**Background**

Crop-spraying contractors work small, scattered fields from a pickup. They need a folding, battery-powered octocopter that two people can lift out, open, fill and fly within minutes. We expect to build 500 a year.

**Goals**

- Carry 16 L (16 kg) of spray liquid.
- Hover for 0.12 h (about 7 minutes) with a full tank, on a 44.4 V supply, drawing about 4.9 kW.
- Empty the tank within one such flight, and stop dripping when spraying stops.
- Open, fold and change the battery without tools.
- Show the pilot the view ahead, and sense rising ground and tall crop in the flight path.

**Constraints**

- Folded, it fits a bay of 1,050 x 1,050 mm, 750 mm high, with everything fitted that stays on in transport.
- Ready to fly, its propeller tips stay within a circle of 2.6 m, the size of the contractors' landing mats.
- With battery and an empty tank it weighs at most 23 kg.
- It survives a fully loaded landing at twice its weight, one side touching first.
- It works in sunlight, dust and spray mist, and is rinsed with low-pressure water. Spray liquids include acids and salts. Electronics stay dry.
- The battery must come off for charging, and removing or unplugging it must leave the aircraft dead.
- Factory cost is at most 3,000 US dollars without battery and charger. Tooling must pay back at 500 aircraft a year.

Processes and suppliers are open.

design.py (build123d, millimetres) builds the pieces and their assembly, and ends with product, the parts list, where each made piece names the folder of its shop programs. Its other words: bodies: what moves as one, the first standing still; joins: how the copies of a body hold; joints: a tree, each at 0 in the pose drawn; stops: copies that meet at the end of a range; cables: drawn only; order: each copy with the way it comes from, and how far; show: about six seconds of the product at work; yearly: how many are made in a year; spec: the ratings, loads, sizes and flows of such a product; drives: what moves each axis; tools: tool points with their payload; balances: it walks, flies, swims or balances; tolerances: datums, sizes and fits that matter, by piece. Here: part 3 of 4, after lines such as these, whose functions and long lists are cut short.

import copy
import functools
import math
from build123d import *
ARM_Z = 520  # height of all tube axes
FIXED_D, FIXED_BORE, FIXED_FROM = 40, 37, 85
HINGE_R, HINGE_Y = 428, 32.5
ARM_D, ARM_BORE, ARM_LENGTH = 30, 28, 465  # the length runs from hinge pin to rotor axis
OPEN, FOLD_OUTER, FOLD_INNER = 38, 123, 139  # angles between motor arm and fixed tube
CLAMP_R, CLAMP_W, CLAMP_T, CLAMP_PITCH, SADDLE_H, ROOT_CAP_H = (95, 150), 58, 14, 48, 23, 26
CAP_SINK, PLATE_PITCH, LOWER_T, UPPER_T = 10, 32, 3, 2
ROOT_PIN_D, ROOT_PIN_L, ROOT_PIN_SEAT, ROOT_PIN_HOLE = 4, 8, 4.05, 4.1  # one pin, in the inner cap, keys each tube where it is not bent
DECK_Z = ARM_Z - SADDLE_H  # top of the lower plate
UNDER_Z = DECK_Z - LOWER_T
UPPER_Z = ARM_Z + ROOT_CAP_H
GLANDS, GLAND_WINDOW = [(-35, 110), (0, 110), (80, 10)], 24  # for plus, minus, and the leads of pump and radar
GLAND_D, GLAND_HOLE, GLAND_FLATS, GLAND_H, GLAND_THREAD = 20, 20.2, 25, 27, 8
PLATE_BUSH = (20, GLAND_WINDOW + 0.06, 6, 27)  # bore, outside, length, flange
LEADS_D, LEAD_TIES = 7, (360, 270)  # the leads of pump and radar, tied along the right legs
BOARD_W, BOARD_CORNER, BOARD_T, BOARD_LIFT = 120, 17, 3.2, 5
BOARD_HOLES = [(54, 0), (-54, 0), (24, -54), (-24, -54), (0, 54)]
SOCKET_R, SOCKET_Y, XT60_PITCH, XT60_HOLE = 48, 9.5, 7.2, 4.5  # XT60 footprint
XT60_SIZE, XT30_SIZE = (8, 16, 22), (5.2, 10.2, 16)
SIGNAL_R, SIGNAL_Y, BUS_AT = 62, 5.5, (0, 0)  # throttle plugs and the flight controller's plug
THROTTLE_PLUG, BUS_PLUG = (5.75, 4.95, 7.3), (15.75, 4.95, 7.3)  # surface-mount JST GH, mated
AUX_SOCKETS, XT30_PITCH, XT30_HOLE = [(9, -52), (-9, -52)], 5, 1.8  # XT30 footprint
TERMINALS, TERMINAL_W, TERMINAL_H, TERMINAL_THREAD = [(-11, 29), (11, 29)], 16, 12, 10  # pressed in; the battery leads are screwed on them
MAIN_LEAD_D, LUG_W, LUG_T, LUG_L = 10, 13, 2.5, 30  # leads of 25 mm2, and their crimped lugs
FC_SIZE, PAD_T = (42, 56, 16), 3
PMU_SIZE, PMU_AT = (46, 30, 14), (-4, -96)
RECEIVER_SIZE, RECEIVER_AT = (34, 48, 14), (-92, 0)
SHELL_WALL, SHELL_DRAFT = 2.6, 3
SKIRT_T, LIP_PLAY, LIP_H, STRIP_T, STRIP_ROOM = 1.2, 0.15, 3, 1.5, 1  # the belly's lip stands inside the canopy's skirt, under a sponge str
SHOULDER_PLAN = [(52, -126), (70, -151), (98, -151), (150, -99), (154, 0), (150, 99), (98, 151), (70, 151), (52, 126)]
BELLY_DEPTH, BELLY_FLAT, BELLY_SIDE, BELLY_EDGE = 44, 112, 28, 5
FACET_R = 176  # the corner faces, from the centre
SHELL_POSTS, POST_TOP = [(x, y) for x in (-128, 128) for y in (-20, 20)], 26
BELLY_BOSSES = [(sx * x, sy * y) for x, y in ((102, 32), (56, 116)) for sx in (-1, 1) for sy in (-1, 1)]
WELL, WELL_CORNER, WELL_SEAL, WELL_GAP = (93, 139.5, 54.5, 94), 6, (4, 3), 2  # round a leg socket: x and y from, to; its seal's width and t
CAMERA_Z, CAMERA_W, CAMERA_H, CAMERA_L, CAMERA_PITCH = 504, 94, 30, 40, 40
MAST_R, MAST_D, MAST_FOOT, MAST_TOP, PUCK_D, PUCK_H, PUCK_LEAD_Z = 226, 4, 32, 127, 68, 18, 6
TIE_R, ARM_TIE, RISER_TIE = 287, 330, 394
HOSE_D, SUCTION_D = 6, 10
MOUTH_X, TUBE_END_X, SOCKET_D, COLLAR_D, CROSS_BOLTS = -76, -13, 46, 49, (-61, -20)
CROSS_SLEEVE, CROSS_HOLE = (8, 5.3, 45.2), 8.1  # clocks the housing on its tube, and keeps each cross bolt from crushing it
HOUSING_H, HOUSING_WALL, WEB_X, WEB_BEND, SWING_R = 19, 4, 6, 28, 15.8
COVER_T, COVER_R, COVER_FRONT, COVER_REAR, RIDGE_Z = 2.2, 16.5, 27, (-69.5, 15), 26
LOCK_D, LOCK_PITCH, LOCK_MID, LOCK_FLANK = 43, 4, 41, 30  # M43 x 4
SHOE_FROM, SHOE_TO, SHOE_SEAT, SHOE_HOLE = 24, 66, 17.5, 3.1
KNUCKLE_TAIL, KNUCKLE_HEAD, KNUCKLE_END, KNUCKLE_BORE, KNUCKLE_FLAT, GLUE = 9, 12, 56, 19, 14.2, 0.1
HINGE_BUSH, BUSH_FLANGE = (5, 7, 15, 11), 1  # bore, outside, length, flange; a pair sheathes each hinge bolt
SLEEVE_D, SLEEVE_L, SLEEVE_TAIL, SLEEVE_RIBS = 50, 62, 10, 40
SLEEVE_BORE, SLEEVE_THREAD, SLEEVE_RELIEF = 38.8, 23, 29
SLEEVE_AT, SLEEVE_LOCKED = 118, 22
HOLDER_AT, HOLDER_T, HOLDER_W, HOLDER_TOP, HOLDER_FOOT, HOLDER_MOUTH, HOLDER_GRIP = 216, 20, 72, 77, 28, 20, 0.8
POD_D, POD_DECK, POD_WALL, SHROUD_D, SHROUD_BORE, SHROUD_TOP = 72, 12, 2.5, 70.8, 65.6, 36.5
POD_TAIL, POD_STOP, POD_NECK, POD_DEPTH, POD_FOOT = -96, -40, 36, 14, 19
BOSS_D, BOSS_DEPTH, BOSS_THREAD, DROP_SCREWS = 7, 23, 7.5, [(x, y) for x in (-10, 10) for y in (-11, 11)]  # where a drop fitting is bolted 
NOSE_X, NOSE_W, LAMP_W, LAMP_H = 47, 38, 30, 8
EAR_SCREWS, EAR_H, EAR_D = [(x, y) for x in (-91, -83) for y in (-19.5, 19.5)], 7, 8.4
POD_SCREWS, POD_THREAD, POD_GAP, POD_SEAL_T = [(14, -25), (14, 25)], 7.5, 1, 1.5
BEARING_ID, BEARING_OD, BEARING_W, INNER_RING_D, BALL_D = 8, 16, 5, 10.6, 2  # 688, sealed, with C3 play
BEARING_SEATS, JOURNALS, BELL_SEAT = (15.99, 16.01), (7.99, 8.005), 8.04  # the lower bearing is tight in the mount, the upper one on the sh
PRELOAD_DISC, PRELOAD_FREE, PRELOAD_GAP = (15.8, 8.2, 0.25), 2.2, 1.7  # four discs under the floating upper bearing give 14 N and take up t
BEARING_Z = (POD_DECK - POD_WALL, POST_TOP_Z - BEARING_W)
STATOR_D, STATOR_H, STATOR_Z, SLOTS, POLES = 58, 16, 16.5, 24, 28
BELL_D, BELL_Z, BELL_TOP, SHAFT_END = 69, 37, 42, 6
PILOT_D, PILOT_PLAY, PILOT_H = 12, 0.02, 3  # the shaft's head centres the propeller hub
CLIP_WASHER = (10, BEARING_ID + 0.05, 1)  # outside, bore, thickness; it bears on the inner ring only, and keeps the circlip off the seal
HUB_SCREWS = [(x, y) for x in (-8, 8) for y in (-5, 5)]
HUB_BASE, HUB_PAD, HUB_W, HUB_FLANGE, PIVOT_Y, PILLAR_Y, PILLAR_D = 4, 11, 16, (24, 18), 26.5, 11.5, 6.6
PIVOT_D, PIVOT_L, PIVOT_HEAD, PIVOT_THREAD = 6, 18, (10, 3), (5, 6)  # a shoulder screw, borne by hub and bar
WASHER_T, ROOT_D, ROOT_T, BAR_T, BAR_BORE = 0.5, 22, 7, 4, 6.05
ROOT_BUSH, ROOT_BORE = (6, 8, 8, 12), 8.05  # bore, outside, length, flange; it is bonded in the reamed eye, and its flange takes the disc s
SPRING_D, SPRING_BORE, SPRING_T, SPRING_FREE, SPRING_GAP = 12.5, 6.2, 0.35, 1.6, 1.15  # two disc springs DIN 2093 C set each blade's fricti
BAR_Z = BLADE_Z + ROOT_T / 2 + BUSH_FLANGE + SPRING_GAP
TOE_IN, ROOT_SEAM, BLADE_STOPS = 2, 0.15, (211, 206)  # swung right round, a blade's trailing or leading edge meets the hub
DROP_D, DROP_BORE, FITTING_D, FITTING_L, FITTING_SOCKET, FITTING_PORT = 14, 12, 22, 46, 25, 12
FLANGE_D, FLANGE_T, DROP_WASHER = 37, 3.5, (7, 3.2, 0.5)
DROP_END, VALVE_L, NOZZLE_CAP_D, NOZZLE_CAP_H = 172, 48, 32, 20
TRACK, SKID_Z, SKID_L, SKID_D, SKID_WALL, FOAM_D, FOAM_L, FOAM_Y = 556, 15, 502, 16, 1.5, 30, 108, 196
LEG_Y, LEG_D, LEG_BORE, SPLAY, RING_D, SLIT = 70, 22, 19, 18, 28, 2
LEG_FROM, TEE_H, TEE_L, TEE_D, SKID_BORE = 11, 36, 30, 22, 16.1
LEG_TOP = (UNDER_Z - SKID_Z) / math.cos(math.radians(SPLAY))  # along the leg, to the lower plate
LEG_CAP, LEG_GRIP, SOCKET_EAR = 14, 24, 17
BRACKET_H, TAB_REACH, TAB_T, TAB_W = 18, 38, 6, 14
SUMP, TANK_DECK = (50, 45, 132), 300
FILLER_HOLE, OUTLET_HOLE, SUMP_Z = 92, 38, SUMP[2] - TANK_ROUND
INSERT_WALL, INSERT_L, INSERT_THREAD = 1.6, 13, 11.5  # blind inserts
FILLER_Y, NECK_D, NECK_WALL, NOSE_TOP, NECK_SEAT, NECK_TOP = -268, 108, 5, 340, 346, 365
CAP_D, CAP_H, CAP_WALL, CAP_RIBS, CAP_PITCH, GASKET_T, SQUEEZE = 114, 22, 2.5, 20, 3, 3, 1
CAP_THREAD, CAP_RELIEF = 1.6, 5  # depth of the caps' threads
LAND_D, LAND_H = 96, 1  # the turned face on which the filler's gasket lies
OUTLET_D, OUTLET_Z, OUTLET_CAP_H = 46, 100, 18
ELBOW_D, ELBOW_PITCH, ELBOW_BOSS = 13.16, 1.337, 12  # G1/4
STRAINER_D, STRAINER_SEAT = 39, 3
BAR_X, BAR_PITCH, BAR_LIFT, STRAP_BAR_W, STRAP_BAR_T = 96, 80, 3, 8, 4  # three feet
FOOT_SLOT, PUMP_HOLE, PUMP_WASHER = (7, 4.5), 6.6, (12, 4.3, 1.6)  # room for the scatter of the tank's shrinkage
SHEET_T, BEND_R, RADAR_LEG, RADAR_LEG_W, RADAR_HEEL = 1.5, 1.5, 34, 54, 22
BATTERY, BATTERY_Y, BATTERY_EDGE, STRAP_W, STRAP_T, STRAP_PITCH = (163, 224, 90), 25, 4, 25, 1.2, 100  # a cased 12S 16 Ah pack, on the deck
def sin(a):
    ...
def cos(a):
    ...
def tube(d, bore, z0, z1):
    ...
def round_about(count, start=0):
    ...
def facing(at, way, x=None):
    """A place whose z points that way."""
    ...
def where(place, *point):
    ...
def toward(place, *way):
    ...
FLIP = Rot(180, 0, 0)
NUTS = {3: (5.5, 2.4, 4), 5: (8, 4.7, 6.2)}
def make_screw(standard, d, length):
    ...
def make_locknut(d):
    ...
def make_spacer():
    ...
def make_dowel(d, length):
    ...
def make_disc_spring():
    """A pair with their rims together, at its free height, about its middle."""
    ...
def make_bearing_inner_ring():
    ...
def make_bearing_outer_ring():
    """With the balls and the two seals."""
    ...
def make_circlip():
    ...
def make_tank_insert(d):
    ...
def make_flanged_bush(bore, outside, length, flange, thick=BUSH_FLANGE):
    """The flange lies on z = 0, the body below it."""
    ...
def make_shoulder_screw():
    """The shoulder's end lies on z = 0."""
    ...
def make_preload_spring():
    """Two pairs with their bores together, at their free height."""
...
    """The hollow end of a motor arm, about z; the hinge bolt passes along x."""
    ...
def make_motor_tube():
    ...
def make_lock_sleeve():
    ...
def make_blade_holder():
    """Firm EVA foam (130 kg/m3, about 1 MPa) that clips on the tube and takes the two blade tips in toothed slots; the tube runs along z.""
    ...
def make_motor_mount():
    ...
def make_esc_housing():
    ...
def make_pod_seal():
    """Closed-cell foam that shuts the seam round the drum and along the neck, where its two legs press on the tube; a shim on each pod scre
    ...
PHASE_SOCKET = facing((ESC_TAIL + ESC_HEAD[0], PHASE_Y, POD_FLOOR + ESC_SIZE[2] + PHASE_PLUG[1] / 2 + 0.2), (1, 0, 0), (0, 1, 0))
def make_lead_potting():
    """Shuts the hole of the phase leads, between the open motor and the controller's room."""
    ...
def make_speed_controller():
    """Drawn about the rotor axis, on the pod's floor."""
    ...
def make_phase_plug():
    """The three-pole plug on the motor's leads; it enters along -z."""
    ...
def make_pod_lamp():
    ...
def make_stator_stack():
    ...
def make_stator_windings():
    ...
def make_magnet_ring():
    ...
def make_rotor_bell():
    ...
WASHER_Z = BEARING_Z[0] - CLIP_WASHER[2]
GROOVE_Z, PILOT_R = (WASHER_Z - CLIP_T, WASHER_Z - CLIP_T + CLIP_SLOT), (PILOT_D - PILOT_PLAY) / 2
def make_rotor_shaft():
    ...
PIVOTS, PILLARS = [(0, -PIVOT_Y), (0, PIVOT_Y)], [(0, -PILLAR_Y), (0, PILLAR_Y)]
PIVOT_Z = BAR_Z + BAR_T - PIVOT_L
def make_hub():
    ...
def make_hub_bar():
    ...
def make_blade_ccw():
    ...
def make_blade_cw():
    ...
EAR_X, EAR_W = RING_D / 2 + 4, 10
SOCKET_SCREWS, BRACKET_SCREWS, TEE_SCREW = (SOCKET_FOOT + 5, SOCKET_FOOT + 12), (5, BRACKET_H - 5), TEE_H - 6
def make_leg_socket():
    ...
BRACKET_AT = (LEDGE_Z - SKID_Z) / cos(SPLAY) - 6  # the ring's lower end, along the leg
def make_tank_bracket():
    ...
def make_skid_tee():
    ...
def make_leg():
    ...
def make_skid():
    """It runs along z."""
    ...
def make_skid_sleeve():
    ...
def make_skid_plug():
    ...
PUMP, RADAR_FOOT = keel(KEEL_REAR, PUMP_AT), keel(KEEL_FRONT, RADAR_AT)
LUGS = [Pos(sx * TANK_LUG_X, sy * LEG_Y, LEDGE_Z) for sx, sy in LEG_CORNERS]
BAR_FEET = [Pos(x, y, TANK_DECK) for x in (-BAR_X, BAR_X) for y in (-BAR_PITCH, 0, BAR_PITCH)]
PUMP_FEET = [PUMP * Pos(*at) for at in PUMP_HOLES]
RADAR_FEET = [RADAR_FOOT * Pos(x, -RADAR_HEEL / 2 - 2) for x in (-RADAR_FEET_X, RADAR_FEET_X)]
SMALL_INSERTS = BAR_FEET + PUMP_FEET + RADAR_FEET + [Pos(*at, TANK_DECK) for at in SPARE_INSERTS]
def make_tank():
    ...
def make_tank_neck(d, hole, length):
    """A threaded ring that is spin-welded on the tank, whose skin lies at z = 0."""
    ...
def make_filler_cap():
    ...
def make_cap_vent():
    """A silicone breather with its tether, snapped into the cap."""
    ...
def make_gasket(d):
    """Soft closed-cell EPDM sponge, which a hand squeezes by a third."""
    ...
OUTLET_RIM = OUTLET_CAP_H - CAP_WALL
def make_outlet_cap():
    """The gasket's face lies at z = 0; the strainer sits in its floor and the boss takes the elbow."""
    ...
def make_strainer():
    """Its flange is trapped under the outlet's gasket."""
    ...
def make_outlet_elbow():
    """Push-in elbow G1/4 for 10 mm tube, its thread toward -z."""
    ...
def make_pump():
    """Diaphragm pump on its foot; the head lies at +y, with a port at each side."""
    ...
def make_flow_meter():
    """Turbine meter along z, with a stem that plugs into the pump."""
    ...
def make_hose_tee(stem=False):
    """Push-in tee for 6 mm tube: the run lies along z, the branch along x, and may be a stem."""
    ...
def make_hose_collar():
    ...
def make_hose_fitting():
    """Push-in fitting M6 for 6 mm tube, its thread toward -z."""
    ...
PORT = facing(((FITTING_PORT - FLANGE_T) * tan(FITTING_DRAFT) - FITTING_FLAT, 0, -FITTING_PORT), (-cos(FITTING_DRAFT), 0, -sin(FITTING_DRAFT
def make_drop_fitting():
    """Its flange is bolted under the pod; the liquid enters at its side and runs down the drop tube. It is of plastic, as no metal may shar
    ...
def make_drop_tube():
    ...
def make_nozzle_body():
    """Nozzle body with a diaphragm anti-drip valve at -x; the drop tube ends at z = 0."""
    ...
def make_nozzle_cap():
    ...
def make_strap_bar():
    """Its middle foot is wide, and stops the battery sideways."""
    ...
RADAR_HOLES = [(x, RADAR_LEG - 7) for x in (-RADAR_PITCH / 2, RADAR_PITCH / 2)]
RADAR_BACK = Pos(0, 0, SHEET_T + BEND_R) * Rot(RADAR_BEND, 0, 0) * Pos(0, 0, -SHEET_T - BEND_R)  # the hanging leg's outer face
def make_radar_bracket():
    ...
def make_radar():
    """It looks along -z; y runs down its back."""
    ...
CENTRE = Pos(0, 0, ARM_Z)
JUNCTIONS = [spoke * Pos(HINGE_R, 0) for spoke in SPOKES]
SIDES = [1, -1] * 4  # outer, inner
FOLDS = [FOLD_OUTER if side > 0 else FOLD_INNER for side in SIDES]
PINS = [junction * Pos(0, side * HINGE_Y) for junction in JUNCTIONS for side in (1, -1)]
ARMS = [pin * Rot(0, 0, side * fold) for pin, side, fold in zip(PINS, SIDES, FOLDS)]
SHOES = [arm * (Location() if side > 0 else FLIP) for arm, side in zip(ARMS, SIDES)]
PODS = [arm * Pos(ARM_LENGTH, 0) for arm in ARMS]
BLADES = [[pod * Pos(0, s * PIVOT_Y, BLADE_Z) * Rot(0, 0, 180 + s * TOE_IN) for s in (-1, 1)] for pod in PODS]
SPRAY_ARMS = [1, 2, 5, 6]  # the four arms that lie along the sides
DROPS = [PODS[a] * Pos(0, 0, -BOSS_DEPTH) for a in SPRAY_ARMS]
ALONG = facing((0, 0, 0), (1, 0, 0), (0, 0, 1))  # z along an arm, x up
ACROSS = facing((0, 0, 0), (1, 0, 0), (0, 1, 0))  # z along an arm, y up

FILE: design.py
LEGS = [Pos(sx * TRACK / 2, sy * LEG_Y, SKID_Z) * Rot(0, 0, 90 - 90 * sx) * Rot(0, -SPLAY, 0) for sx, sy in LEG_CORNERS]
TEES = [leg * Rot(0, 0, 90 * sx * sy) for leg, (sx, sy) in zip(LEGS, LEG_CORNERS)]
LEG_SOCKETS = [leg * Pos(0, 0, LEG_TOP) for leg in LEGS]
BRACKETS = [leg * Pos(0, 0, BRACKET_AT) for leg in LEGS]
SKIDS = [facing((sx * TRACK / 2, 0, SKID_Z), (0, 1, 0), (cos(SPLAY), 0, sx * sin(SPLAY))) for sx in (-1, 1)]
MAST = SPOKES[1] * Pos(MAST_R, 0)
PUCK = MAST * Pos(0, 0, MAST_TOP) * Rot(0, 0, -35)
BOARD = Pos(0, 0, DECK_Z + BOARD_LIFT)
LUG_SEATS = [BOARD * Pos(*at, BOARD_T + TERMINAL_H) for at in TERMINALS]
PACK = Pos(0, BATTERY_Y, TANK_DECK)
WELLS = [Pos(sx * sum(WELL[:2]) / 2, sy * sum(WELL[2:]) / 2, UNDER_Z - WELL_GAP) for sx, sy in LEG_CORNERS]
GLAND_SEATS = [Pos(x, y, ARM_Z - BELLY_DEPTH + (abs(x) < SHOULDER_PLAN[0][0])) * FLIP for x, y in GLANDS]
CAP = Pos(0, FILLER_Y, NECK_TOP + GASKET_T - SQUEEZE + LAND_H)
OUTLET = Pos(0, 0, OUTLET_Z - GASKET_T + SQUEEZE)
ELBOW = OUTLET * Pos(0, 0, -ELBOW_BOSS) * FLIP * Rot(0, 0, -20)
METER = PUMP * facing((-46, 44, 30), (-1, 0, 0), (0, 1, 0))
MAIN_TEE = METER * Pos(0, 0, 52 + 17) * Rot(0, 90, 0)
SIDE_TEES = [LEGS[k] * Pos(0, 0, 196) * Rot(0, 0, 90 * LEG_CORNERS[k][0]) for k in (0, 1)]
HOSE_TEES = [at * Pos(LEG_D / 2 + 6.5, 0) for at in SIDE_TEES]
RADAR = RADAR_FOOT * RADAR_BACK


def ear_screws(places, heights):
    return [at * facing((EAR_X, -EAR_W / 2, z), (0, -1, 0)) for at in places for z in heights]


if __name__ == "__main__":
    m3x8, m3x10, m3x16 = (make_screw("ISO7380", 3, length) for length in (8, 10, 16))
    m4x10, m4x12, m4x16 = (make_screw("ISO7380", 4, length) for length in (10, 12, 16))
    m5x16, m5x50, m5x60 = (make_screw("ISO7380", 5, length) for length in (16, 50, 60))
    m6x10, terminal, lug = make_screw("ISO7380", 6, 10), make_power_terminal(), make_cable_lug()
    cap3x10, cap3x14, cap3x20, cap3x30 = (make_screw("ISO4762", 3, length) for length in (10, 14, 20, 30))
    cap4x25, tapper = make_screw("ISO4762", 4, 25), make_screw("TAPPING", 3.5, 13)
    nut3, nut5 = (make_locknut(d) for d in NUTS)
    saddle, root_cap, fixed_tube, grommet, spacer, lamp_glass = make_root_saddle(), make_root_cap(), make_fixed_tube(), make_grommet(), make_spacer(), make_camera_lamp()
    xt60, xt30 = make_power_plug(XT60_SIZE, XT60_PITCH, XT60_HOLE), make_power_plug(XT30_SIZE, XT30_PITCH, XT30_HOLE)
    housing, plate, shoe, knuckle, motor_tube = make_y_housing(), make_junction_plate(), make_hinge_shoe(), make_knuckle(), make_motor_tube()
    sleeve, holder, blade_washer, preload, potting = make_lock_sleeve(), make_blade_holder(), tube(12, 6.1, 0, WASHER_T), make_preload_spring(), make_lead_potting()
    hinge_bush, root_bush = (make_flanged_bush(bore + 0.06, outside + tight, *more) for (bore, outside, *more), tight in ((HINGE_BUSH, 0.04), (ROOT_BUSH, 0)))
    pinned_cap, root_bung, pod_bung, phase_plug = make_pinned_cap(), make_root_bung(), make_pod_bung(), make_phase_plug()
    clip_washer, drop_washer = (tube(d, bore, 0, thick) for d, bore, thick in (CLIP_WASHER, DROP_WASHER))
    gland, gland_nut, well_seal, strap = make_cable_gland(), make_gland_nut(), make_well_seal(), make_battery_strap()
    side_strip, end_strip, throttle_plug = make_seam_strip(Axis.X), make_seam_strip(Axis.Y), make_signal_plug(THROTTLE_PLUG)
    mount, esc_housing, pod_seal, esc, lamp = make_motor_mount(), make_esc_housing(), make_pod_seal(), make_speed_controller(), make_pod_lamp()

    stack, windings, magnets, bell, shaft, circlip = make_stator_stack(), make_stator_windings(), make_magnet_ring(), make_rotor_bell(), make_rotor_shaft(), make_circlip()
    outer_ring, inner_ring = make_bearing_outer_ring(), make_bearing_inner_ring()
    hub, bar, pivot, disc_spring, blade_ccw, blade_cw = make_hub(), make_hub_bar(), make_shoulder_screw(), make_disc_spring(), make_blade_ccw(), make_blade_cw()
    leg, leg_socket, bracket, tee, skid, foam, plug = make_leg(), make_leg_socket(), make_tank_bracket(), make_skid_tee(), make_skid(), make_skid_sleeve(), make_skid_plug()
    insert4, insert5, strap_bar, bar_spacer = make_tank_insert(4), make_tank_insert(5), make_strap_bar(), tube(9, 4.3, 0, BAR_LIFT)
    fitting, drop_tube, nozzle, nozzle_cap, hose_fitting = make_drop_fitting(), make_drop_tube(), make_nozzle_body(), make_nozzle_cap(), make_hose_fitting()
    hose_tee, collar, pump_washer = make_hose_tee(), make_hose_collar(), tube(*PUMP_WASHER[:2], 0, PUMP_WASHER[2])
    tube_tie, arm_tie, leg_tie = make_cable_tie(FIXED_D, HOSE_D + 0.4, 7.6), make_cable_tie(ARM_D, HOSE_D + 0.4, 3.6), make_cable_tie(LEG_D, 13, 3.6)
    root_pin, cross_sleeve, pod_shim = make_dowel(ROOT_PIN_D, ROOT_PIN_L), tube(*CROSS_SLEEVE[:2], 0, CROSS_SLEEVE[2]), tube(6, 3.1, 0, POD_GAP)
    lead_tie, plate_bush, plate_top = make_cable_tie(LEG_D, LEADS_D, 3.6), make_flanged_bush(*PLATE_BUSH, 1.5), HOUSING_H + COVER_T
    riser_tie = make_cable_tie(LEG_D, HOSE_D + 0.4, 3.6)
    assembly = Compound(children=[
        Pos(0, 0, UNDER_Z) * make_lower_plate(),  # Lower plate-1
        Pos(0, 0, UPPER_Z) * make_upper_plate(),  # Upper plate-1
        *[Pos(*at, DECK_Z) * plate_bush for at in GLANDS],  # Plate bush
        *[spoke * Pos(r, 0) * FLIP * ACROSS * saddle for spoke in SPOKES for r in CLAMP_R],  # Root saddle
        *[spoke * Pos(CLAMP_R[1], 0) * ACROSS * root_cap for spoke in SPOKES],  # Root cap
        *[spoke * Pos(CLAMP_R[0], 0) * ACROSS * pinned_cap for spoke in SPOKES],  # Pinned cap
        *[spoke * Pos(CLAMP_R[0], 0, ROOT_CAP_H - ROOT_PIN_L - 0.2) * root_pin for spoke in SPOKES],  # Root pin
        *[Pos(*at, UNDER_Z) * FLIP * m4x12 for at in CLAMP_HOLES],  # Saddle screw
        *[Pos(*at, UPPER_Z - CAP_SINK) * cap4x25 for at in CLAMP_HOLES],  # Clamp bolt
        *[Pos(*at, UPPER_Z + UPPER_T) * m4x10 for at in PLATE_HOLES],  # Plate screw
        *[at * fixed_tube for at in JUNCTIONS],  # Fixed tube
        *[spoke * Pos(FIXED_FROM, 0) * Rot(0, 0, 180) * ACROSS * root_bung for spoke in SPOKES],  # Root bung
        *[spoke * Pos(FACET_R + 0.1, 0) * (Location() if j == 1 else FLIP) * ALONG * grommet for j, spoke in enumerate(SPOKES)],  # Grommet
        CENTRE * make_canopy(),  # Canopy-1
        CENTRE * make_belly(),  # Belly-1
        *[CENTRE * turn * Pos(0, 0, LIP_H) * side_strip for turn in round_about(2)],  # Side strip
        *[CENTRE * turn * Pos(0, 0, LIP_H) * end_strip for turn in round_about(2)],  # End strip
        *[at * well_seal for at in WELLS],  # Well seal
        *[at * gland for at in GLAND_SEATS],  # Cable gland
        *[at * Pos(0, 0, -SHELL_WALL) * FLIP * gland_nut for at in GLAND_SEATS],  # Gland nut
        *[CENTRE * Pos(*at, POST_TOP - SHELL_WALL) * FLIP * tapper for at in SHELL_POSTS],  # Canopy screw
        *[Pos(*at, DECK_Z) * tapper for at in BELLY_BOSSES],  # Belly screw
        CENTRE * CAMERA * make_camera(),  # Camera-1
        *[CENTRE * CAMERA * Pos(x, 0, CAMERA_L - 3) * lamp_glass for x in (-31, 31)],  # Camera lamp
        *[CENTRE * at * Pos(0, 0, -SHELL_WALL) * FLIP * m3x8 for at, _ in BELLY_DRILLINGS[:2]],  # Camera screw
        CENTRE * WHIP * make_whip_antenna(),  # Whip antenna-1
        CENTRE * WHIP * Pos(0, 0, -SHELL_WALL) * FLIP * make_whip_nut(),  # Antenna nut-1
        MAST * make_mast_clamp(),  # Mast clamp-1
        MAST * Pos(0, -FIXED_D / 2 - 7, 5) * m3x16,  # Mast screw-1
        MAST * Pos(0, -FIXED_D / 2 - 7, -5) * FLIP * nut3,  # Mast nut-1
        MAST * make_mast(),  # Mast-1
        PUCK * make_satellite_antenna(),  # Satellite antenna-1
        BOARD * make_distribution_board(),  # Distribution board-1
        *[Pos(*at, DECK_Z) * spacer for at in BOARD_HOLES],  # Board spacer
        *[BOARD * Pos(*at, BOARD_T) * m3x16 for at in BOARD_HOLES],  # Board screw
        *[Pos(*at, UNDER_Z) * FLIP * nut3 for at in BOARD_HOLES],  # Board nut
        *[BOARD * Pos(0, 0, BOARD_T) * at * xt60 for at in MOTOR_SOCKETS],  # Motor plug
        *[BOARD * Pos(*at, BOARD_T) * Rot(0, 0, 90) * xt30 for at in AUX_SOCKETS],  # Supply plug
        *[BOARD * Pos(0, 0, BOARD_T) * at * Rot(0, 0, -90) * throttle_plug for at in SIGNAL_SOCKETS],  # Throttle plug
        BOARD * Pos(*BUS_AT, BOARD_T) * make_signal_plug(BUS_PLUG),  # Bus plug-1
        *[BOARD * Pos(*at, BOARD_T) * terminal for at in TERMINALS],  # Power terminal
        *[at * lug for at in LUG_SEATS],  # Cable lug
        *[at * Pos(0, 0, LUG_T) * m6x10 for at in LUG_SEATS],  # Terminal screw
        Pos(0, 0, UPPER_Z + UPPER_T) * make_damping_pad(),  # Damping pad-1
        Pos(0, 0, UPPER_Z + UPPER_T + PAD_T) * make_module(FC_SIZE, 4),  # Flight controller-1
        Pos(*PMU_AT, DECK_Z) * make_module(PMU_SIZE, 2),  # Power module-1
        Pos(*RECEIVER_AT, DECK_Z) * make_module(RECEIVER_SIZE, 3),  # Receiver-1
        PACK * make_battery(),  # Battery-1
        PACK * PACK_SOCKET * make_battery_plug(),  # Battery plug-1
        *[Pos(0, s * STRAP_PITCH / 2, TANK_DECK) * strap for s in (-1, 1)],  # Battery strap
        *[at * housing for at in JUNCTIONS],  # Y-housing
        *[at * turn * plate for at in JUNCTIONS for turn in BOTH_WAYS],  # Junction plate
        *[at * Pos(x, 0, -CROSS_SLEEVE[2] / 2) * cross_sleeve for at in JUNCTIONS for x in CROSS_BOLTS],  # Cross sleeve
        *[at * Pos(x, 0, RIDGE_Z) * m5x60 for at in JUNCTIONS for x in CROSS_BOLTS],  # Cross bolt
        *[at * Pos(x, 0, -RIDGE_Z) * FLIP * nut5 for at in JUNCTIONS for x in CROSS_BOLTS],  # Cross nut
        *[at * Pos(0, 0, plate_top) * m5x50 for at in PINS],  # Hinge bolt
        *[at * Pos(0, 0, -plate_top) * FLIP * nut5 for at in PINS],  # Hinge nut
        *[at * turn * Pos(0, 0, KNUCKLE_FLAT) * hinge_bush for at in PINS for turn in BOTH_WAYS],  # Hinge bush
        *[at * Rot(180, 0, 0) * ALONG * knuckle for at in SHOES],  # Knuckle
        *[at * motor_tube for at in SHOES],  # Motor tube
        *[at * Pos(ARM_LENGTH + POD_STOP, 0) * ACROSS * pod_bung for at in SHOES],  # Pod bung
        *[at * shoe for at in SHOES],  # Hinge shoe
        *[at * facing((LOCK_MID, SHOE_SEAT, 0), (0, 1, 0)) * m3x8 for at in SHOES],  # Shoe screw
        *[at * Pos(SLEEVE_AT, 0) * ALONG * sleeve for at in SHOES],  # Lock sleeve
        *[at * Pos(HOLDER_AT, 0) * ACROSS * holder for at in ARMS],  # Blade holder
        *[at * mount for at in PODS],  # Motor mount
        *[at * FLIP * esc_housing for at in PODS],  # Controller housing
        *[at * Pos(0, 0, -(POD_GAP + POD_SEAL_T) / 2) * pod_seal for at in PODS],  # Pod seal
        *[pod * Pos(*at, EAR_H) * cap3x14 for pod in PODS for at in EAR_SCREWS],  # Pod clamp screw
        *[pod * Pos(*at, -POD_DEPTH) * FLIP * cap3x20 for pod in PODS for at in POD_SCREWS],  # Pod screw
        *[pod * Pos(*at, -POD_GAP) * pod_shim for pod in PODS for at in POD_SCREWS],  # Pod shim
        *[at * esc for at in PODS],  # Speed controller
        *[at * PHASE_SOCKET * phase_plug for at in PODS],  # Phase plug
        *[at * potting for at in PODS],  # Lead potting
        *[at * Pos(0, 0, -LAMP_H) * lamp for at in PODS],  # Pod lamp
        *[at * Pos(0, 0, STATOR_Z) * stack for at in PODS],  # Motor stator
        *[at * Pos(0, 0, STATOR_Z) * windings for at in PODS],  # Motor windings
        *[at * Pos(0, 0, STATOR_Z) * magnets for at in PODS],  # Motor rotor
        *[at * Pos(0, 0, z) * outer_ring for at in PODS for z in BEARING_Z],  # Bearing outer ring
        *[at * Pos(0, 0, z) * inner_ring for at in PODS for z in BEARING_Z],  # Bearing inner ring
        *[at * Pos(0, 0, BEARING_Z[1] + 0.15 - PRELOAD_FREE) * preload for at in PODS],  # Preload spring
        *[at * bell for at in PODS],  # Rotor bell
        *[at * shaft for at in PODS],  # Rotor shaft
        *[at * Pos(0, 0, WASHER_Z) * clip_washer for at in PODS],  # Shaft washer
        *[at * Pos(0, 0, GROOVE_Z[0]) * circlip for at in PODS],  # Shaft circlip
        *[at * Pos(0, 0, BELL_TOP) * hub for at in PODS],  # Propeller hub
        *[pod * Pos(*at, BELL_TOP + HUB_BASE) * cap3x10 for pod in PODS for at in HUB_SCREWS],  # Hub screw
        *[pod * Pos(*at, PIVOT_Z) * pivot for pod in PODS for at in PIVOTS],  # Blade pin
        *[pod * Pos(*at, BELL_TOP + HUB_PAD) * blade_washer for pod in PODS for at in PIVOTS],  # Blade washer
        *[pod * Pos(*at, BAR_Z - SPRING_GAP / 2) * disc_spring for pod in PODS for at in PIVOTS],  # Disc spring
        *[at * blade_ccw for pair in BLADES[0::2] for at in pair],  # Propeller blade CCW
        *[at * blade_cw for pair in BLADES[1::2] for at in pair],  # Propeller blade CW
        *[at * Pos(0, 0, ROOT_T / 2) * root_bush for pair in BLADES for at in pair],  # Blade bush
        *[at * Pos(0, 0, BAR_Z) * bar for at in PODS],  # Hub bar
        *[pod * Pos(*at, BAR_Z + BAR_T) * m3x10 for pod in PODS for at in PILLARS],  # Bar screw
        *[at * leg_socket for at in LEG_SOCKETS],  # Leg socket
        *[Pos(*at, DECK_Z) * m4x10 for at in LEG_HOLES],  # Socket screw
        *[at * leg for at in LEGS],  # Leg
        *[at * bracket for at in BRACKETS],  # Tank bracket
        *[at * tee for at in TEES],  # Skid tee
        *[at * cap3x10 for at in ear_screws(LEG_SOCKETS, SOCKET_SCREWS) + ear_screws(BRACKETS, BRACKET_SCREWS) + ear_screws(TEES, [TEE_SCREW])],  # Leg clamp screw
        *[at * skid for at in SKIDS],  # Skid
        *[at * facing((TEE_D / 2 + 1, 0, 0), (1, 0, 0)) * cap3x30 for at in LEGS],  # Skid bolt
        *[at * facing((-TEE_D / 2 - 1, 0, 0), (-1, 0, 0)) * nut3 for at in LEGS],  # Skid nut
        *[at * Pos(0, 0, y) * foam for at in SKIDS for y in (0, -FOAM_Y, FOAM_Y)],  # Skid sleeve
        *[at * turn * Pos(0, 0, SKID_L / 2) * plug for at in SKIDS for turn in (FLIP, Location())],  # Skid plug
        make_tank(),  # Tank-1
        Pos(0, FILLER_Y, NECK_SEAT) * make_tank_neck(NECK_D, FILLER_HOLE, NECK_TOP - NECK_SEAT),  # Filler neck-1
        Pos(0, 0, SUMP_Z) * FLIP * make_tank_neck(OUTLET_D, OUTLET_HOLE, SUMP_Z - OUTLET_Z),  # Outlet neck-1
        *[at * insert5 for at in LUGS],  # Lug insert
        *[at * insert4 for at in SMALL_INSERTS],  # Tank insert
        *[at * Pos(0, 0, TAB_T) * m5x16 for at in LUGS],  # Tank screw
        CAP * make_filler_cap(),  # Filler cap-1
        CAP * Pos(0, 0, -LAND_H - GASKET_T) * make_gasket(NECK_D),  # Filler gasket-1
        CAP * Pos(0, 0, CAP_WALL) * Rot(0, 0, -85) * make_cap_vent(),  # Cap vent-1
        OUTLET * make_outlet_cap(),  # Outlet cap-1
        OUTLET * make_gasket(OUTLET_D),  # Outlet gasket-1
        OUTLET * Pos(0, 0, -STRAINER_SEAT) * make_strainer(),  # Strainer-1
        ELBOW * make_outlet_elbow(),  # Outlet elbow-1
        *[Pos(x, 0, TANK_DECK + BAR_LIFT) * strap_bar for x in (-BAR_X, BAR_X)],  # Strap bar
        *[at * bar_spacer for at in BAR_FEET],  # Bar spacer
        *[at * Pos(0, 0, BAR_LIFT + STRAP_BAR_T) * m4x16 for at in BAR_FEET],  # Strap bar screw
        PUMP * make_pump(),  # Pump-1
        *[at * Pos(0, 0, 3) * pump_washer for at in PUMP_FEET],  # Pump washer
        *[at * Pos(0, 0, 3 + PUMP_WASHER[2]) * m4x12 for at in PUMP_FEET],  # Pump screw
        METER * make_flow_meter(),  # Flow meter-1
        MAIN_TEE * make_hose_tee(stem=True),  # Stem tee-1
        *[at * hose_tee for at in HOSE_TEES],  # Hose tee
        *[at * end * Pos(0, 0, 17) * collar for at in HOSE_TEES for end in (Location(), FLIP, Rot(0, 90, 0))],  # Tee collar
        *[at * Pos(0, 0, 11) * leg_tie for at in SIDE_TEES],  # Leg tie
        *[LEGS[k] * Pos(0, 0, z) * Rot(0, 0, -90 * LEG_CORNERS[k][1]) * lead_tie for k in (1, 2) for z in LEAD_TIES],  # Lead tie
        *[at * Pos(0, 0, RISER_TIE) * riser_tie for at in LEGS[2:]],  # Riser tie
        *[spoke * Pos(TIE_R, 0) * FLIP * ALONG * tube_tie for spoke in SPOKES],  # Hose tie
        *[ARMS[a] * Pos(ARM_TIE, 0) * FLIP * ALONG * arm_tie for a in SPRAY_ARMS],  # Arm tie
        RADAR_FOOT * make_radar_bracket(),  # Radar bracket-1
        *[at * Pos(0, 0, SHEET_T) * m4x12 for at in RADAR_FEET],  # Bracket screw
        RADAR * make_radar(),  # Obstacle radar-1
        *[RADAR * Pos(*at, SHEET_T) * m3x8 for at in RADAR_HOLES],  # Radar screw
        *[at * fitting for at in DROPS],  # Drop fitting
        *[drop * Pos(*at, -FLANGE_T) * FLIP * drop_washer for drop in DROPS for at in DROP_SCREWS],  # Drop washer
        *[drop * Pos(*at, -FLANGE_T - DROP_WASHER[2]) * FLIP * m3x10 for drop in DROPS for at in DROP_SCREWS],  # Drop screw
        *[at * PORT * hose_fitting for at in DROPS],  # Hose fitting
        *[at * PORT * Pos(0, 0, 17) * collar for at in DROPS],  # Fitting collar
        *[at * drop_tube for at in DROPS],  # Drop tube
        *[at * Pos(0, 0, -DROP_END) * nozzle for at in DROPS],  # Nozzle body
        *[at * Pos(0, 0, -DROP_END - VALVE_L) * nozzle_cap for at in DROPS],  # Nozzle cap
    ])


# ---------------------------------------------------------------- the product
UP, DOWN, FORE, AFT = (0, 0, 1), (0, 0, -1), (0, -1, 0), (0, 1, 0)
WORLD = Location()
ARM_IDS = range(len(ARMS))
BLACK, CARBON, NYLON, RED = "black plastic", "#34363a plastic", "#45474d plastic", "#ea1f2b plastic"
ANODISED, PAINTED, STEEL = "#1c1c1e anodised", "#1c1c1e paint", "stainless steel"


def made(name, material, finish, **more):
    return {name: {"folder": name.lower().replace(" ", "_").replace("-", "_"), "material": material, "finish": finish, **more}}


def bought(name, what, finish=None, material=None, grams=None, **more):
    return {name: {"bought": what, **{key: value for key, value in (("finish", finish), ("material", material), ("grams", grams)) if value}, **more}}


def thread(male, d, pitch, start, end):
    return {"male": male, "d": d, "pitch": pitch, "from": start, "to": end}


def carbon_tube(name, d, bore, length, drilled=""):
    return bought(name, f"3K carbon fibre tube {d} x {bore}, {length:.0f} long{drilled}", CARBON, "carbon fibre",
                  round(math.pi / 4 * (d * d - bore * bore) * length * 0.00155))


def one(name, k=0):
    return f"{name}-{k + 1}"


def some(name, k, each):
    """The copies that belong to the k-th unit, which has so many."""
    return [one(name, k * each + i) for i in range(each)]


def every(name, count):
    return some(name, 0, count)


def blade(a, b):
    return one("Propeller blade CCW" if SIDES[a] > 0 else "Propeller blade CW", a // 2 * 2 + b)


MOTOR = f"brushless outrunner motor set {STATOR_D} x {STATOR_H}, 150 KV, 44.4 V 2000 W"
CAMERA_UNIT = "FPV camera with two LED lamps 12 V 6 W"
TEE_UNIT, FITTING_UNIT = f"push-in hose tee {HOSE_D} mm", f"push-in fitting M6 for {HOSE_D} mm hose"
GLAND_UNIT = f"sealed nylon cable gland M{GLAND_D} x 1.5 with its locknut, tightened on a {MAIN_LEAD_D} mm lead"  # the one for pump and radar has a three-hole seal
STRIP = f"self-adhesive EPDM sponge strip {STRIP_T} mm"
# Screws in tapped holes have a locking patch.
SCREWS = {"ISO7380 M3x8": ["Camera screw", "Shoe screw", "Radar screw"], "ISO7380 M3x10": ["Bar screw", "Drop screw"],
          "ISO7380 M3x16": ["Board screw", "Mast screw"],
          "ISO7380 M4x10": ["Socket screw", "Plate screw"], "ISO7380 M4x12": ["Saddle screw", "Pump screw", "Bracket screw"], "ISO7380 M4x16": ["Strap bar screw"],
          "ISO4762 M4x25": ["Clamp bolt"],
          "ISO7380 M5x16": ["Tank screw"], "ISO7380 M5x50": ["Hinge bolt"], "ISO7380 M5x60": ["Cross bolt"], "ISO7380 M6x10": ["Terminal screw"],
          "ISO4762 M3x10": ["Hub screw", "Leg clamp screw"], "ISO4762 M3x14": ["Pod clamp screw"], "ISO4762 M3x20": ["Pod screw"], "ISO4762 M3x30": ["Skid bolt"],
          "TAPPING 3.5x13": ["Canopy screw", "Belly screw"], f"ISO2338 {ROOT_PIN_D}x{ROOT_PIN_L}": ["Root pin"], "ISO7089 M3": ["Drop washer"],
          "ISO10511 M3": ["Mast nut", "Board nut", "Skid nut"], "ISO7040 M5": ["Cross nut", "Hinge nut"]}

PIECES = {
    **made("Lower plate", "aluminium 6061-T6", ANODISED),
    **made("Upper plate", "aluminium 6061-T6", ANODISED),
    **made("Root saddle", "aluminium 6061-T6", ANODISED),
    **made("Root cap", "aluminium 6061-T6", ANODISED),
    **made("Pinned cap", "aluminium 6061-T6", ANODISED),
    **made("Grommet", "rubber EPDM", "black rubber"),
    **made("Root bung", "rubber EPDM", "black rubber"),
    **made("Pod bung", "rubber EPDM", "black rubber"),
    **made("Canopy", "ASA", RED),
    **made("Belly", "ASA", RED),
    **made("Mast clamp", "PA12", BLACK),
    **made("Distribution board", "FR4", "green plastic"),
    **made("Damping pad", "foam", "black foam"),
    **made("Well seal", "foam", "black foam"),
    **made("Y-housing", "PA6-GF30", NYLON),
    **made("Junction plate", "PA6-GF30", NYLON),
    **made("Knuckle", "aluminium 6061-T6", ANODISED),
    **made("Hinge shoe", "PA6-GF30", NYLON),
    **made("Lock sleeve", "PA6-GF30", NYLON, threads=[thread(False, LOCK_D, LOCK_PITCH, (0, 0, 3), (0, 0, SLEEVE_THREAD))]),
    **made("Blade holder", "foam", "#3b3b3d foam"),
    **made("Motor mount", "aluminium A380", PAINTED, threads=[thread(False, 3, 0.5, (*at, 0), (*at, POD_THREAD)) for at in POD_SCREWS]),
    **made("Controller housing", "aluminium A380", PAINTED, threads=[thread(False, 3, 0.5, (*at, BOSS_DEPTH), (*at, BOSS_DEPTH - BOSS_THREAD)) for at in DROP_SCREWS]),
    **made("Pod seal", "foam", "black foam"),
    **made("Rotor bell", "aluminium 6061-T6", ANODISED),
    **made("Rotor shaft", "stainless steel 303", STEEL),
    **made("Propeller hub", "aluminium 6061-T6", ANODISED),
    **made("Hub bar", "aluminium 6061-T6", ANODISED),
    **made("Propeller blade CCW", "PA6-GF30", NYLON),
    **made("Propeller blade CW", "PA6-GF30", NYLON),
    **made("Leg socket", "aluminium A380", PAINTED),
    **made("Tank bracket", "aluminium A380", PAINTED),
    **made("Skid tee", "aluminium A380", PAINTED),
    **made("Skid", "aluminium 6061-T6", "aluminium"),
    **made("Tank", "HDPE", "white plastic"),
    **made("Filler cap", "PP", "#4a9cf0 plastic", threads=[thread(False, NECK_D, CAP_PITCH, (0, 0, -LAND_H - CAP_RELIEF), (0, 0, CAP_WALL + 1.5 - CAP_H))]),
    **made("Outlet cap", "acetal (POM)", BLACK, threads=[thread(False, OUTLET_D, CAP_PITCH, (0, 0, CAP_RELIEF), (0, 0, OUTLET_RIM)),
                                                         thread(False, ELBOW_D, ELBOW_PITCH, (0, 0, -ELBOW_BOSS), (0, 0, -STRAINER_SEAT))]),
    **made("Filler gasket", "foam", "black foam"),
    **made("Outlet gasket", "foam", "black foam"),
    **made("Strap bar", "aluminium 6061-T6", ANODISED),
    **made("Radar bracket", "aluminium 5052-H32", "aluminium"),
    **made("Drop fitting", "PA6-GF30", NYLON),
    **{name: {"bought": size, "material": "stainless steel 304", "finish": STEEL} for size, names in SCREWS.items() for name in names},
    **carbon_tube("Fixed tube", FIXED_D, FIXED_BORE, HINGE_R + TUBE_END_X - FIXED_FROM, ", drilled to order"),
    **carbon_tube("Motor tube", ARM_D, ARM_BORE, ARM_LENGTH + POD_STOP - KNUCKLE_HEAD, ", drilled to order"),
    **carbon_tube("Leg", LEG_D, LEG_BORE, LEG_TOP - LEG_CAP - LEG_FROM),
    **carbon_tube("Drop tube", DROP_D, DROP_BORE, DROP_END + FITTING_SOCKET - FITTING_L),
    **bought("Mast", f"carbon fibre rod {MAST_D} mm", CARBON, "carbon fibre", 2),
    **bought("Cross sleeve", "aluminium tube {} x {}, cut to {}".format(*CROSS_SLEEVE), "aluminium", "aluminium 6061-T6", 3.4),
    **bought("Pod shim", f"shim ring DIN 988 3 x 6 x {POD_GAP}", STEEL, "stainless steel 304", 0.2),
    **bought("Cable gland", GLAND_UNIT, BLACK, "PA6", 13, threads=[thread(True, GLAND_D, 1.5, (0, 0, 0), (0, 0, -GLAND_THREAD))]),

    **bought("Gland nut", GLAND_UNIT, BLACK, "PA6", 2, threads=[thread(False, GLAND_D, 1.5, (0, 0, 0), (0, 0, 6))]),
    **bought("Plate bush", f"push-in cable bush for a {GLAND_WINDOW} mm hole", BLACK, "LDPE", 1),
    **bought("Side strip", STRIP, "black foam", "foam", 0.1),
    **bought("End strip", STRIP, "black foam", "foam", 0.1),
    **bought("Lead tie", "nylon cable tie 3.6 mm", BLACK, "PA6", 0.6, flexible=True),
    **bought("Hinge bush", "flanged plain bush {} x {} x {}, flange {}, plastic".format(*HINGE_BUSH), "dark grey plastic", "PA6", 0.5),
    **bought("Blade pin", "stainless low-head shoulder screw {} x {}, M{} x {}".format(PIVOT_D, PIVOT_L, *PIVOT_THREAD), "blackened steel", "stainless steel 304", 6.5,
             threads=[thread(True, PIVOT_THREAD[0], 0.8, (0, 0, 0), (0, 0, -PIVOT_THREAD[1]))]),
    **bought("Blade bush", "flanged composite bush {} x {} x {}, flange {}".format(*ROOT_BUSH), "steel", "mild steel S235", 1.8),
    **bought("Preload spring", "four ball bearing disc springs {} x {} x {} in series".format(*PRELOAD_DISC), STEEL, "stainless spring steel 301", 1.1, flexible=True),
    **bought("Lead potting", "neutral-cure silicone potting compound", "black rubber", "silicone", 0.2),
    **bought("Blade washer", f"shim ring DIN 988 6 x 12 x {WASHER_T}", STEEL, "stainless steel 304", 0.35),
    **bought("Disc spring", f"two disc springs DIN 2093 C {SPRING_D} x {SPRING_BORE} x {SPRING_T} in series, 130 N at {SPRING_GAP}", STEEL, "stainless spring steel 301",
             0.5, flexible=True),
    **bought("Bearing outer ring", "BEARING 688"),
    **bought("Bearing inner ring", "BEARING 688"),
    **bought("Shaft washer", f"stainless bearing shim washer {BEARING_ID} x {CLIP_WASHER[0]} x {CLIP_WASHER[2]}", STEEL, "stainless steel 304", 0.2),
    **bought("Shaft circlip", "stainless shaft circlip DIN 471 8 x 0.8, groove 7.6 x 0.9", STEEL, "stainless spring steel 301", 0.2, flexible=True),
    **bought("Motor stator", MOTOR, "steel", "electrical steel M270-35A", 195),
    **bought("Motor windings", MOTOR, "copper", "copper", 85),
    **bought("Motor rotor", MOTOR, "steel", "mild steel S235", 70),
    **bought("Speed controller", "potted brushless speed controller 12S 80 A, with an MR60 socket", BLACK, None, 55),
    **bought("Phase plug", "MR60 keyed three-pole plug 60 A", "yellow plastic", "PA6", 5),
    **bought("Pod lamp", "LED navigation lamp 12 V 1 W", "white plastic", "PC", 4),
    **bought("Camera", CAMERA_UNIT, BLACK, "ABS", 95, threads=[thread(False, 3, 0.5, (x, 4, 0), (x, 4, 8)) for x in (-CAMERA_PITCH / 2, CAMERA_PITCH / 2)]),
    **bought("Camera lamp", CAMERA_UNIT, "clear", "PC", 2),
    **bought("Whip antenna", "2.4 GHz whip antenna on an SMA bulkhead socket", BLACK, None, 14, threads=[thread(True, 6.35, 0.706, (0, 0, -10), (0, 0, 0))]),
    **bought("Antenna nut", "SMA nut 1/4-36", "brass", "brass C360", 0.5, threads=[thread(False, 6.35, 0.706, (0, 0, 0), (0, 0, 2))]),
    **bought("Satellite antenna", "GNSS receiver with compass 5 V 0.5 W", "white plastic", "ABS", 45),
    **bought("Flight controller", "flight controller with IMU and barometer 12 V 2 W", "#55585e plastic", None, 90),
    **bought("Power module", "power module 12S to 12 V, 30 W, fused", "#55585e plastic", None, 40),
    **bought("Receiver", "2.4 GHz radio receiver with video link 12 V 1.5 W", BLACK, None, 35),
    **bought("Obstacle radar", "24 GHz obstacle radar 12 V 1.5 W", "#4b4b4d plastic", "ABS", 90, threads=[thread(False, 3, 0.5, (*at, 0), (*at, -8)) for at in RADAR_HOLES]),
    **bought("Motor plug", "XT60 plug and board socket 60 A", "yellow plastic", "PA6", 8),
    **bought("Supply plug", "XT30 plug and board socket 30 A", "yellow plastic", "PA6", 3),
    **bought("Throttle plug", "JST GH keyed locking plug and surface-mount socket, 2 poles", "white plastic", "PA6", 0.4),
    **bought("Bus plug", "JST GH keyed locking plug and surface-mount socket, 10 poles", "white plastic", "PA6", 0.9),
    **bought("Power terminal", f"tinned press-fit power terminal M6, {len(TERMINAL_PINS)} pins, 400 A", "steel", "brass C360", 25,
             threads=[thread(False, 6, 1, (0, 0, TERMINAL_H), (0, 0, TERMINAL_H - TERMINAL_THREAD))]),
    **bought("Cable lug", "tinned crimp cable lug 25 mm2 for M6", "steel", "copper", 9),
    **bought("Board spacer", f"nylon spacer 6 x 3.2 x {BOARD_LIFT}", "white plastic", "PA6", 0.2),
    **bought("Battery", "lithium polymer battery 12S 44.4 V 16 Ah 30C, in a splash-proof case with a 400 A socket, protection board and thermistor",
             "#e4e4e6 plastic", None, 4400),
    **bought("Battery plug", "keyed two-pole anti-spark plug with latches, 400 A", BLACK, "PA6", 95),
    **bought("Battery strap", f"hook-and-loop strap {STRAP_W} mm", "black fabric", "fabric", 15, flexible=True),
    **bought("Skid sleeve", f"foam grip tube {FOAM_D} x {SKID_D}, {FOAM_L} long", "#48484b foam", "foam", 8),
    **bought("Skid plug", f"ribbed tube plug {SKID_D} mm", NYLON, "LDPE", 1),
    **bought("Lug insert", "blind knurled mould-in insert M5", "brass", "brass C360", 3.5, threads=[thread(False, 5, 0.8, (0, 0, 0), (0, 0, -INSERT_THREAD))]),
    **bought("Tank insert", "blind knurled mould-in insert M4", "brass", "brass C360", 3, threads=[thread(False, 4, 0.7, (0, 0, 0), (0, 0, -INSERT_THREAD))]),
    **bought("Bar spacer", f"aluminium spacer 9 x 4.3 x {BAR_LIFT}", ANODISED, "aluminium 6061-T6", 0.4),
    **bought("Filler neck", f"spin-weld tank filler neck {NECK_D} x {CAP_PITCH}", "white plastic", "HDPE", 35,
             threads=[thread(True, NECK_D, CAP_PITCH, (0, 0, NECK_TOP - NECK_SEAT), (0, 0, 0))]),
    **bought("Outlet neck", f"spin-weld tank outlet neck {OUTLET_D} x {CAP_PITCH}", "white plastic", "HDPE", 14,
             threads=[thread(True, OUTLET_D, CAP_PITCH, (0, 0, SUMP_Z - OUTLET_Z), (0, 0, 0))]),
    **bought("Cap vent", "silicone tank breather with tether", "#cfe2ff plastic", "silicone", 2),
    **bought("Strainer", "suction strainer 50 mesh", "white plastic", "PP", 5),
    **bought("Outlet elbow", f"push-in elbow G1/4 for {SUCTION_D} mm hose", BLACK, "acetal (POM)", 18, threads=[thread(True, ELBOW_D, ELBOW_PITCH, (0, 0, 0), (0, 0, -8))]),
    **bought("Pump", "brushless diaphragm pump with controller 44.4 V 60 W, 5 L/min, 10 bar", BLACK, "PA6-GF30", 390),
    **bought("Pump washer", "heavy washer M4 DIN 7349, {} x {} x {}".format(*PUMP_WASHER), STEEL, "stainless steel 304", 1.2),
    **bought("Flow meter", "turbine flow meter 0.3 to 6 L/min, 5 V", BLACK, "acetal (POM)", 35),
    **bought("Stem tee", "push-in stem tee 6 mm", BLACK, "acetal (POM)", 6),
    **bought("Hose tee", TEE_UNIT, BLACK, "acetal (POM)", 6),
    **bought("Tee collar", TEE_UNIT, "#3b4fb0 plastic", "acetal (POM)", 0.3),
    **bought("Hose fitting", FITTING_UNIT, BLACK, "acetal (POM)", 5, threads=[thread(True, 6, 1, (0, 0, 0), (0, 0, -6))]),
    **bought("Fitting collar", FITTING_UNIT, "#3b4fb0 plastic", "acetal (POM)", 0.3),
    **bought("Nozzle body", "nozzle body with diaphragm anti-drip valve", BLACK, "PA6-GF30", 28),
    **bought("Nozzle cap", "bayonet nozzle cap with flat fan tip 110-015", "#3fd6a4 plastic", "acetal (POM)", 9),
    **bought("Hose tie", "nylon cable tie 7.6 mm", BLACK, "PA6", 2, flexible=True),
    **bought("Arm tie", "nylon cable tie 3.6 mm", BLACK, "PA6", 0.6, flexible=True),
    **bought("Riser tie", "nylon cable tie 3.6 mm", BLACK, "PA6", 0.6, flexible=True),
    **bought("Leg tie", "nylon cable tie 3.6 mm", BLACK, "PA6", 0.6, flexible=True),
}

# Bodies and joints
BODIES, JOINTS, STOPS, DRIVES = {"frame": ["Lower plate-1"]}, [], [], []
SWING = [fold - OPEN for fold in FOLDS]
LOCK_TRAVEL, LOCK_BACK, LOCK_TURNS = SLEEVE_AT - SLEEVE_LOCKED, SLEEVE_AT + SLEEVE_L - HOLDER_AT, 6
HOLDER_TRAVEL, BLADE_SWING = HOLDER_AT - SLEEVE_LOCKED - SLEEVE_L, 90 + TOE_IN
OUTERS_OPEN = {f"arm hinge {a + 1}": SWING[a] for a in ARM_IDS if SIDES[a] > 0}
ALL_OPEN = {f"arm hinge {a + 1}": SWING[a] for a in ARM_IDS}
SPRAY_PIECES = ("Drop fitting", "Hose fitting", "Fitting collar", "Drop tube", "Nozzle body", "Nozzle cap", "Arm tie")
for a in ARM_IDS:
    n, inward = a + 1, toward(ARMS[a], -1, 0, 0)
    spray = [one(name, SPRAY_ARMS.index(a)) for name in SPRAY_PIECES] if a in SPRAY_ARMS else []
    spray += [copy for name in ("Drop screw", "Drop washer") for copy in some(name, SPRAY_ARMS.index(a), 4)] if spray else []
    BODIES[f"arm {n}"] = [one(name, a) for name in ("Motor tube", "Knuckle", "Hinge shoe", "Shoe screw", "Motor mount", "Controller housing", "Pod seal",
                                                    "Pod bung", "Speed controller", "Phase plug", "Lead potting", "Pod lamp", "Motor stator", "Motor windings",
                                                    "Preload spring")]
    BODIES[f"arm {n}"] += some("Pod clamp screw", a, 4) + some("Pod screw", a, 2) + some("Pod shim", a, 2) + spray
    BODIES[f"arm {n}"] += some("Bearing outer ring", a, 2) + some("Hinge bush", a, 2)
    BODIES[f"sleeve {n}"], BODIES[f"holder {n}"] = [one("Lock sleeve", a)], [one("Blade holder", a)]
    BODIES[f"rotor {n}"] = [one(name, a) for name in ("Rotor bell", "Motor rotor", "Rotor shaft", "Shaft washer", "Shaft circlip", "Propeller hub", "Hub bar")]
    BODIES[f"rotor {n}"] += some("Bearing inner ring", a, 2) + some("Hub screw", a, 4) + some("Bar screw", a, 2)
    BODIES[f"rotor {n}"] += some("Blade pin", a, 2) + some("Blade washer", a, 2) + some("Disc spring", a, 2)
    locked = {**ALL_OPEN, f"lock sleeve {n}.slide": LOCK_TRAVEL}
    freed = {**locked, f"blade holder {n}": HOLDER_TRAVEL}
    JOINTS += [{"name": f"arm hinge {n}", "type": "hinge", "on": "frame", "moves": f"arm {n}", "at": where(PINS[a], 0, 0, 0), "axis": (0, 0, -SIDES[a]),
                "range": [0, SWING[a]],
                "holds_by": [one("Hinge bush", 2 * a), one("Y-housing", a // 2)], **({"after": OUTERS_OPEN} if SIDES[a] < 0 else {})},
               {"name": f"lock sleeve {n}", "type": "turn-slide", "on": f"arm {n}", "moves": f"sleeve {n}", "at": where(ARMS[a], SLEEVE_AT, 0, 0), "axis": inward,
                "range": [LOCK_BACK, LOCK_TRAVEL], "after": ALL_OPEN},
               {"name": f"blade holder {n}", "type": "slide", "on": f"arm {n}", "moves": f"holder {n}", "at": where(ARMS[a], HOLDER_AT, 0, 0), "axis": inward,
                "range": [0, HOLDER_TRAVEL],
                "holds_by": [one("Blade holder", a), one("Motor tube", a)], "after": locked},
               {"name": f"rotor {n}", "type": "hinge", "on": f"arm {n}", "moves": f"rotor {n}", "at": where(PODS[a], 0, 0, BELL_TOP), "axis": (0, 0, SIDES[a]),
                "after": {**freed, **{f"blade pivot {n}{letter}": BLADE_SWING for letter in "ab"}}}]
    for b, letter in enumerate("ab"):
        BODIES[f"blade {n}{letter}"] = [blade(a, b), one("Blade bush", 2 * a + b)]
        JOINTS.append({"name": f"blade pivot {n}{letter}", "type": "hinge", "on": f"rotor {n}", "moves": f"blade {n}{letter}", "at": where(BLADES[a][b], 0, 0, 0),
                       "axis": (0, 0, 1 - 2 * b),
                       "range": [0, BLADE_STOPS[(a + b) % 2]], "holds_by": [one(name, 2 * a + b) for name in ("Disc spring", "Blade bush")], "after": freed})
    STOPS += [{"joint": f"arm hinge {n}", "at": SWING[a], "between": [one("Motor tube", a), one("Y-housing", a // 2)]},
              {"joint": f"lock sleeve {n}.slide", "at": LOCK_TRAVEL, "between": [one("Lock sleeve", a), one("Y-housing", a // 2)]}]
    DRIVES.append({"joint": f"rotor {n}", "by": [one("Motor stator", a), one("Motor rotor", a)], "rated": 1.8, "peak": 3.1, "speed": 5400 * 6})
BODIES["filler cap"] = ["Filler cap-1", "Cap vent-1", "Filler gasket-1"]
JOINTS.append({"name": "filler cap", "type": "screw", "on": "frame", "moves": "filler cap", "at": where(CAP, 0, 0, 0), "axis": UP, "pitch": CAP_PITCH, "range": [0, 1800],
               "comes_out": True})

STRIPS, SIGNAL_PLUGS = every("Side strip", 2) + every("End strip", 2), [*every("Throttle plug", 8), "Bus plug-1"]
BOARD_PLUGS, TANK_INSERTS = every("Motor plug", 8) + every("Supply plug", 2) + SIGNAL_PLUGS, every("Lug insert", len(LUGS)) + every("Tank insert", len(SMALL_INSERTS))
JOINS = [*[[one("Y-housing", j), one("Fixed tube", j), "glue"] for j in range(4)],
         *[[half, one("Fixed tube", j), "clamp"] for j in range(4) for half in (*some("Root saddle", j, 2), one("Root cap", j), one("Pinned cap", j))],
         *[[one("Root pin", j), one("Pinned cap", j), "glue"] for j in range(4)],
         *[[one("Grommet", j), one("Fixed tube", j), "press"] for j in range(4)], *[[one("Root bung", j), one("Fixed tube", j), "press"] for j in range(4)],
         *[[bush, "Lower plate-1", "press"] for bush in every("Plate bush", len(GLANDS))],
         *[[one("Cross sleeve", k), one("Y-housing", k // 2), "glue"] for k in range(8)],
         *[[strip, "Canopy-1", "glue"] for strip in STRIPS], *[[seal, "Belly-1", "glue"] for seal in every("Well seal", 4)],
         *[[one("Hose tie", j), one("Fixed tube", j), "tie"] for j in range(4)],
         ["Mast clamp-1", "Fixed tube-2", "clamp"], ["Mast-1", "Mast clamp-1", "glue"], ["Satellite antenna-1", "Mast-1", "glue"],
         ["Damping pad-1", "Upper plate-1", "glue"],
         *[[unit, seat, "glue"] for unit, seat in (("Flight controller-1", "Damping pad-1"), ("Power module-1", "Lower plate-1"),
                                                   ("Receiver-1", "Lower plate-1"))],  # double-sided tape, which peels off
         *[[plug, "Distribution board-1", "solder"] for plug in BOARD_PLUGS],  # only the socket is soldered; its plug pulls out
         *[[terminal, "Distribution board-1", "press"] for terminal in every("Power terminal", 2)],
         *[[strap, held, "tie"] for strap in every("Battery strap", 2) for held in ("Battery-1", *every("Strap bar", 2))],
         ["Battery plug-1", "Battery-1", "press"],  # sprung contacts and two latches hold it
         *[[one(name, k), one("Leg", k), "clamp"] for name in ("Leg socket", "Tank bracket", "Skid tee") for k in range(4)],
         *[[one("Skid sleeve", k), one("Skid", k // 3), "press"] for k in range(6)],
         *[[one("Skid plug", k), one("Skid", k // 2), "press"] for k in range(4)],  # soft ribs grip the raw bore
         ["Filler neck-1", "Tank-1", "weld"], ["Outlet neck-1", "Tank-1", "weld"],  # spin-welded
         ["Cap vent-1", "Filler cap-1", "snap"], ["Filler gasket-1", "Filler cap-1", "press"],  # the gasket lies in the relief behind the thread
         ["Flow meter-1", "Pump-1", "press"], ["Stem tee-1", "Flow meter-1", "press"],  # stems in push-in collets with O-rings
         *[[one("Lead tie", k), one("Leg", 1 + k // 2), "tie"] for k in range(4)],
         *[[one("Riser tie", k), one("Leg", 2 + k), "tie"] for k in range(2)],
         *[[one("Leg tie", k), one(name, k), "tie"] for k in range(2) for name in ("Leg", "Hose tee")]]
for a in ARM_IDS:
    JOINS += [[one(first, a), one(second, a), how] for first, second, how in (
        ("Knuckle", "Motor tube", "glue"), ("Motor mount", "Motor tube", "clamp"), ("Controller housing", "Motor tube", "clamp"),
        ("Speed controller", "Controller housing", "glue"), ("Pod lamp", "Controller housing", "glue"), ("Motor stator", "Motor mount", "glue"),
        ("Lead potting", "Motor mount", "glue"), ("Motor rotor", "Rotor bell", "glue"), ("Rotor shaft", "Rotor bell", "press"),
        ("Pod bung", "Motor tube", "press"), ("Phase plug", "Speed controller", "press"))]  # sprung contacts hold the plug
    JOINS += [[one("Bearing outer ring", 2 * a), one("Motor mount", a), "press"], [one("Bearing inner ring", 2 * a + 1), one("Rotor shaft", a), "press"]]
    JOINS += [[bush, one("Knuckle", a), "press"] for bush in some("Hinge bush", a, 2)]
    JOINS += [[one("Blade bush", 2 * a + b), blade(a, b), "glue"] for b in range(2)]
for k, a in enumerate(SPRAY_ARMS):
    JOINS += [[one("Drop tube", k), one("Drop fitting", k), "glue"], [one("Nozzle body", k), one("Drop tube", k), "glue"], [one("Arm tie", k), one("Motor tube", a), "tie"],
              [one("Nozzle cap", k), one("Nozzle body", k), "press"]]  # a quarter-turn bayonet on a rubber seal

BEARING_MIDDLES = [z + BEARING_W / 2 for z in BEARING_Z]
TOLERANCES = {"Motor mount": {"general": "ISO 2768-mK", "datums": [(0, POD_D / 2 - 1, 0), (BEARING_SEATS[0] / 2, 0, BEARING_MIDDLES[0])],
                              "features": [{"at": (0, 0, BEARING_MIDDLES[0]), "d": BEARING_SEATS[0], "size": "JS6"},
                                           {"at": (0, 0, BEARING_MIDDLES[1]), "d": BEARING_SEATS[1], "size": "JS6", "position": 0.02}]},
              "Rotor shaft": {"general": "ISO 2768-fH", "features": [{"at": (d / 2, 0, z), "size": "js5"} for d, z in zip(JOURNALS, BEARING_MIDDLES)]},
              "Propeller hub": {"general": "ISO 2768-mK", "features": [{"at": (0, 0, HUB_BASE / 2), "d": PILOT_D, "size": "H7"}]}}


# Order of assembly
def put(copies, way=None, travel=30, place=WORLD, **more):
    return {"put": [copies] if isinstance(copies, str) else copies, **({"from": toward(place, *way), "travel": travel} if way else {}), **more}


def group(name, *steps):
    return {"group": name, "steps": list(steps)}
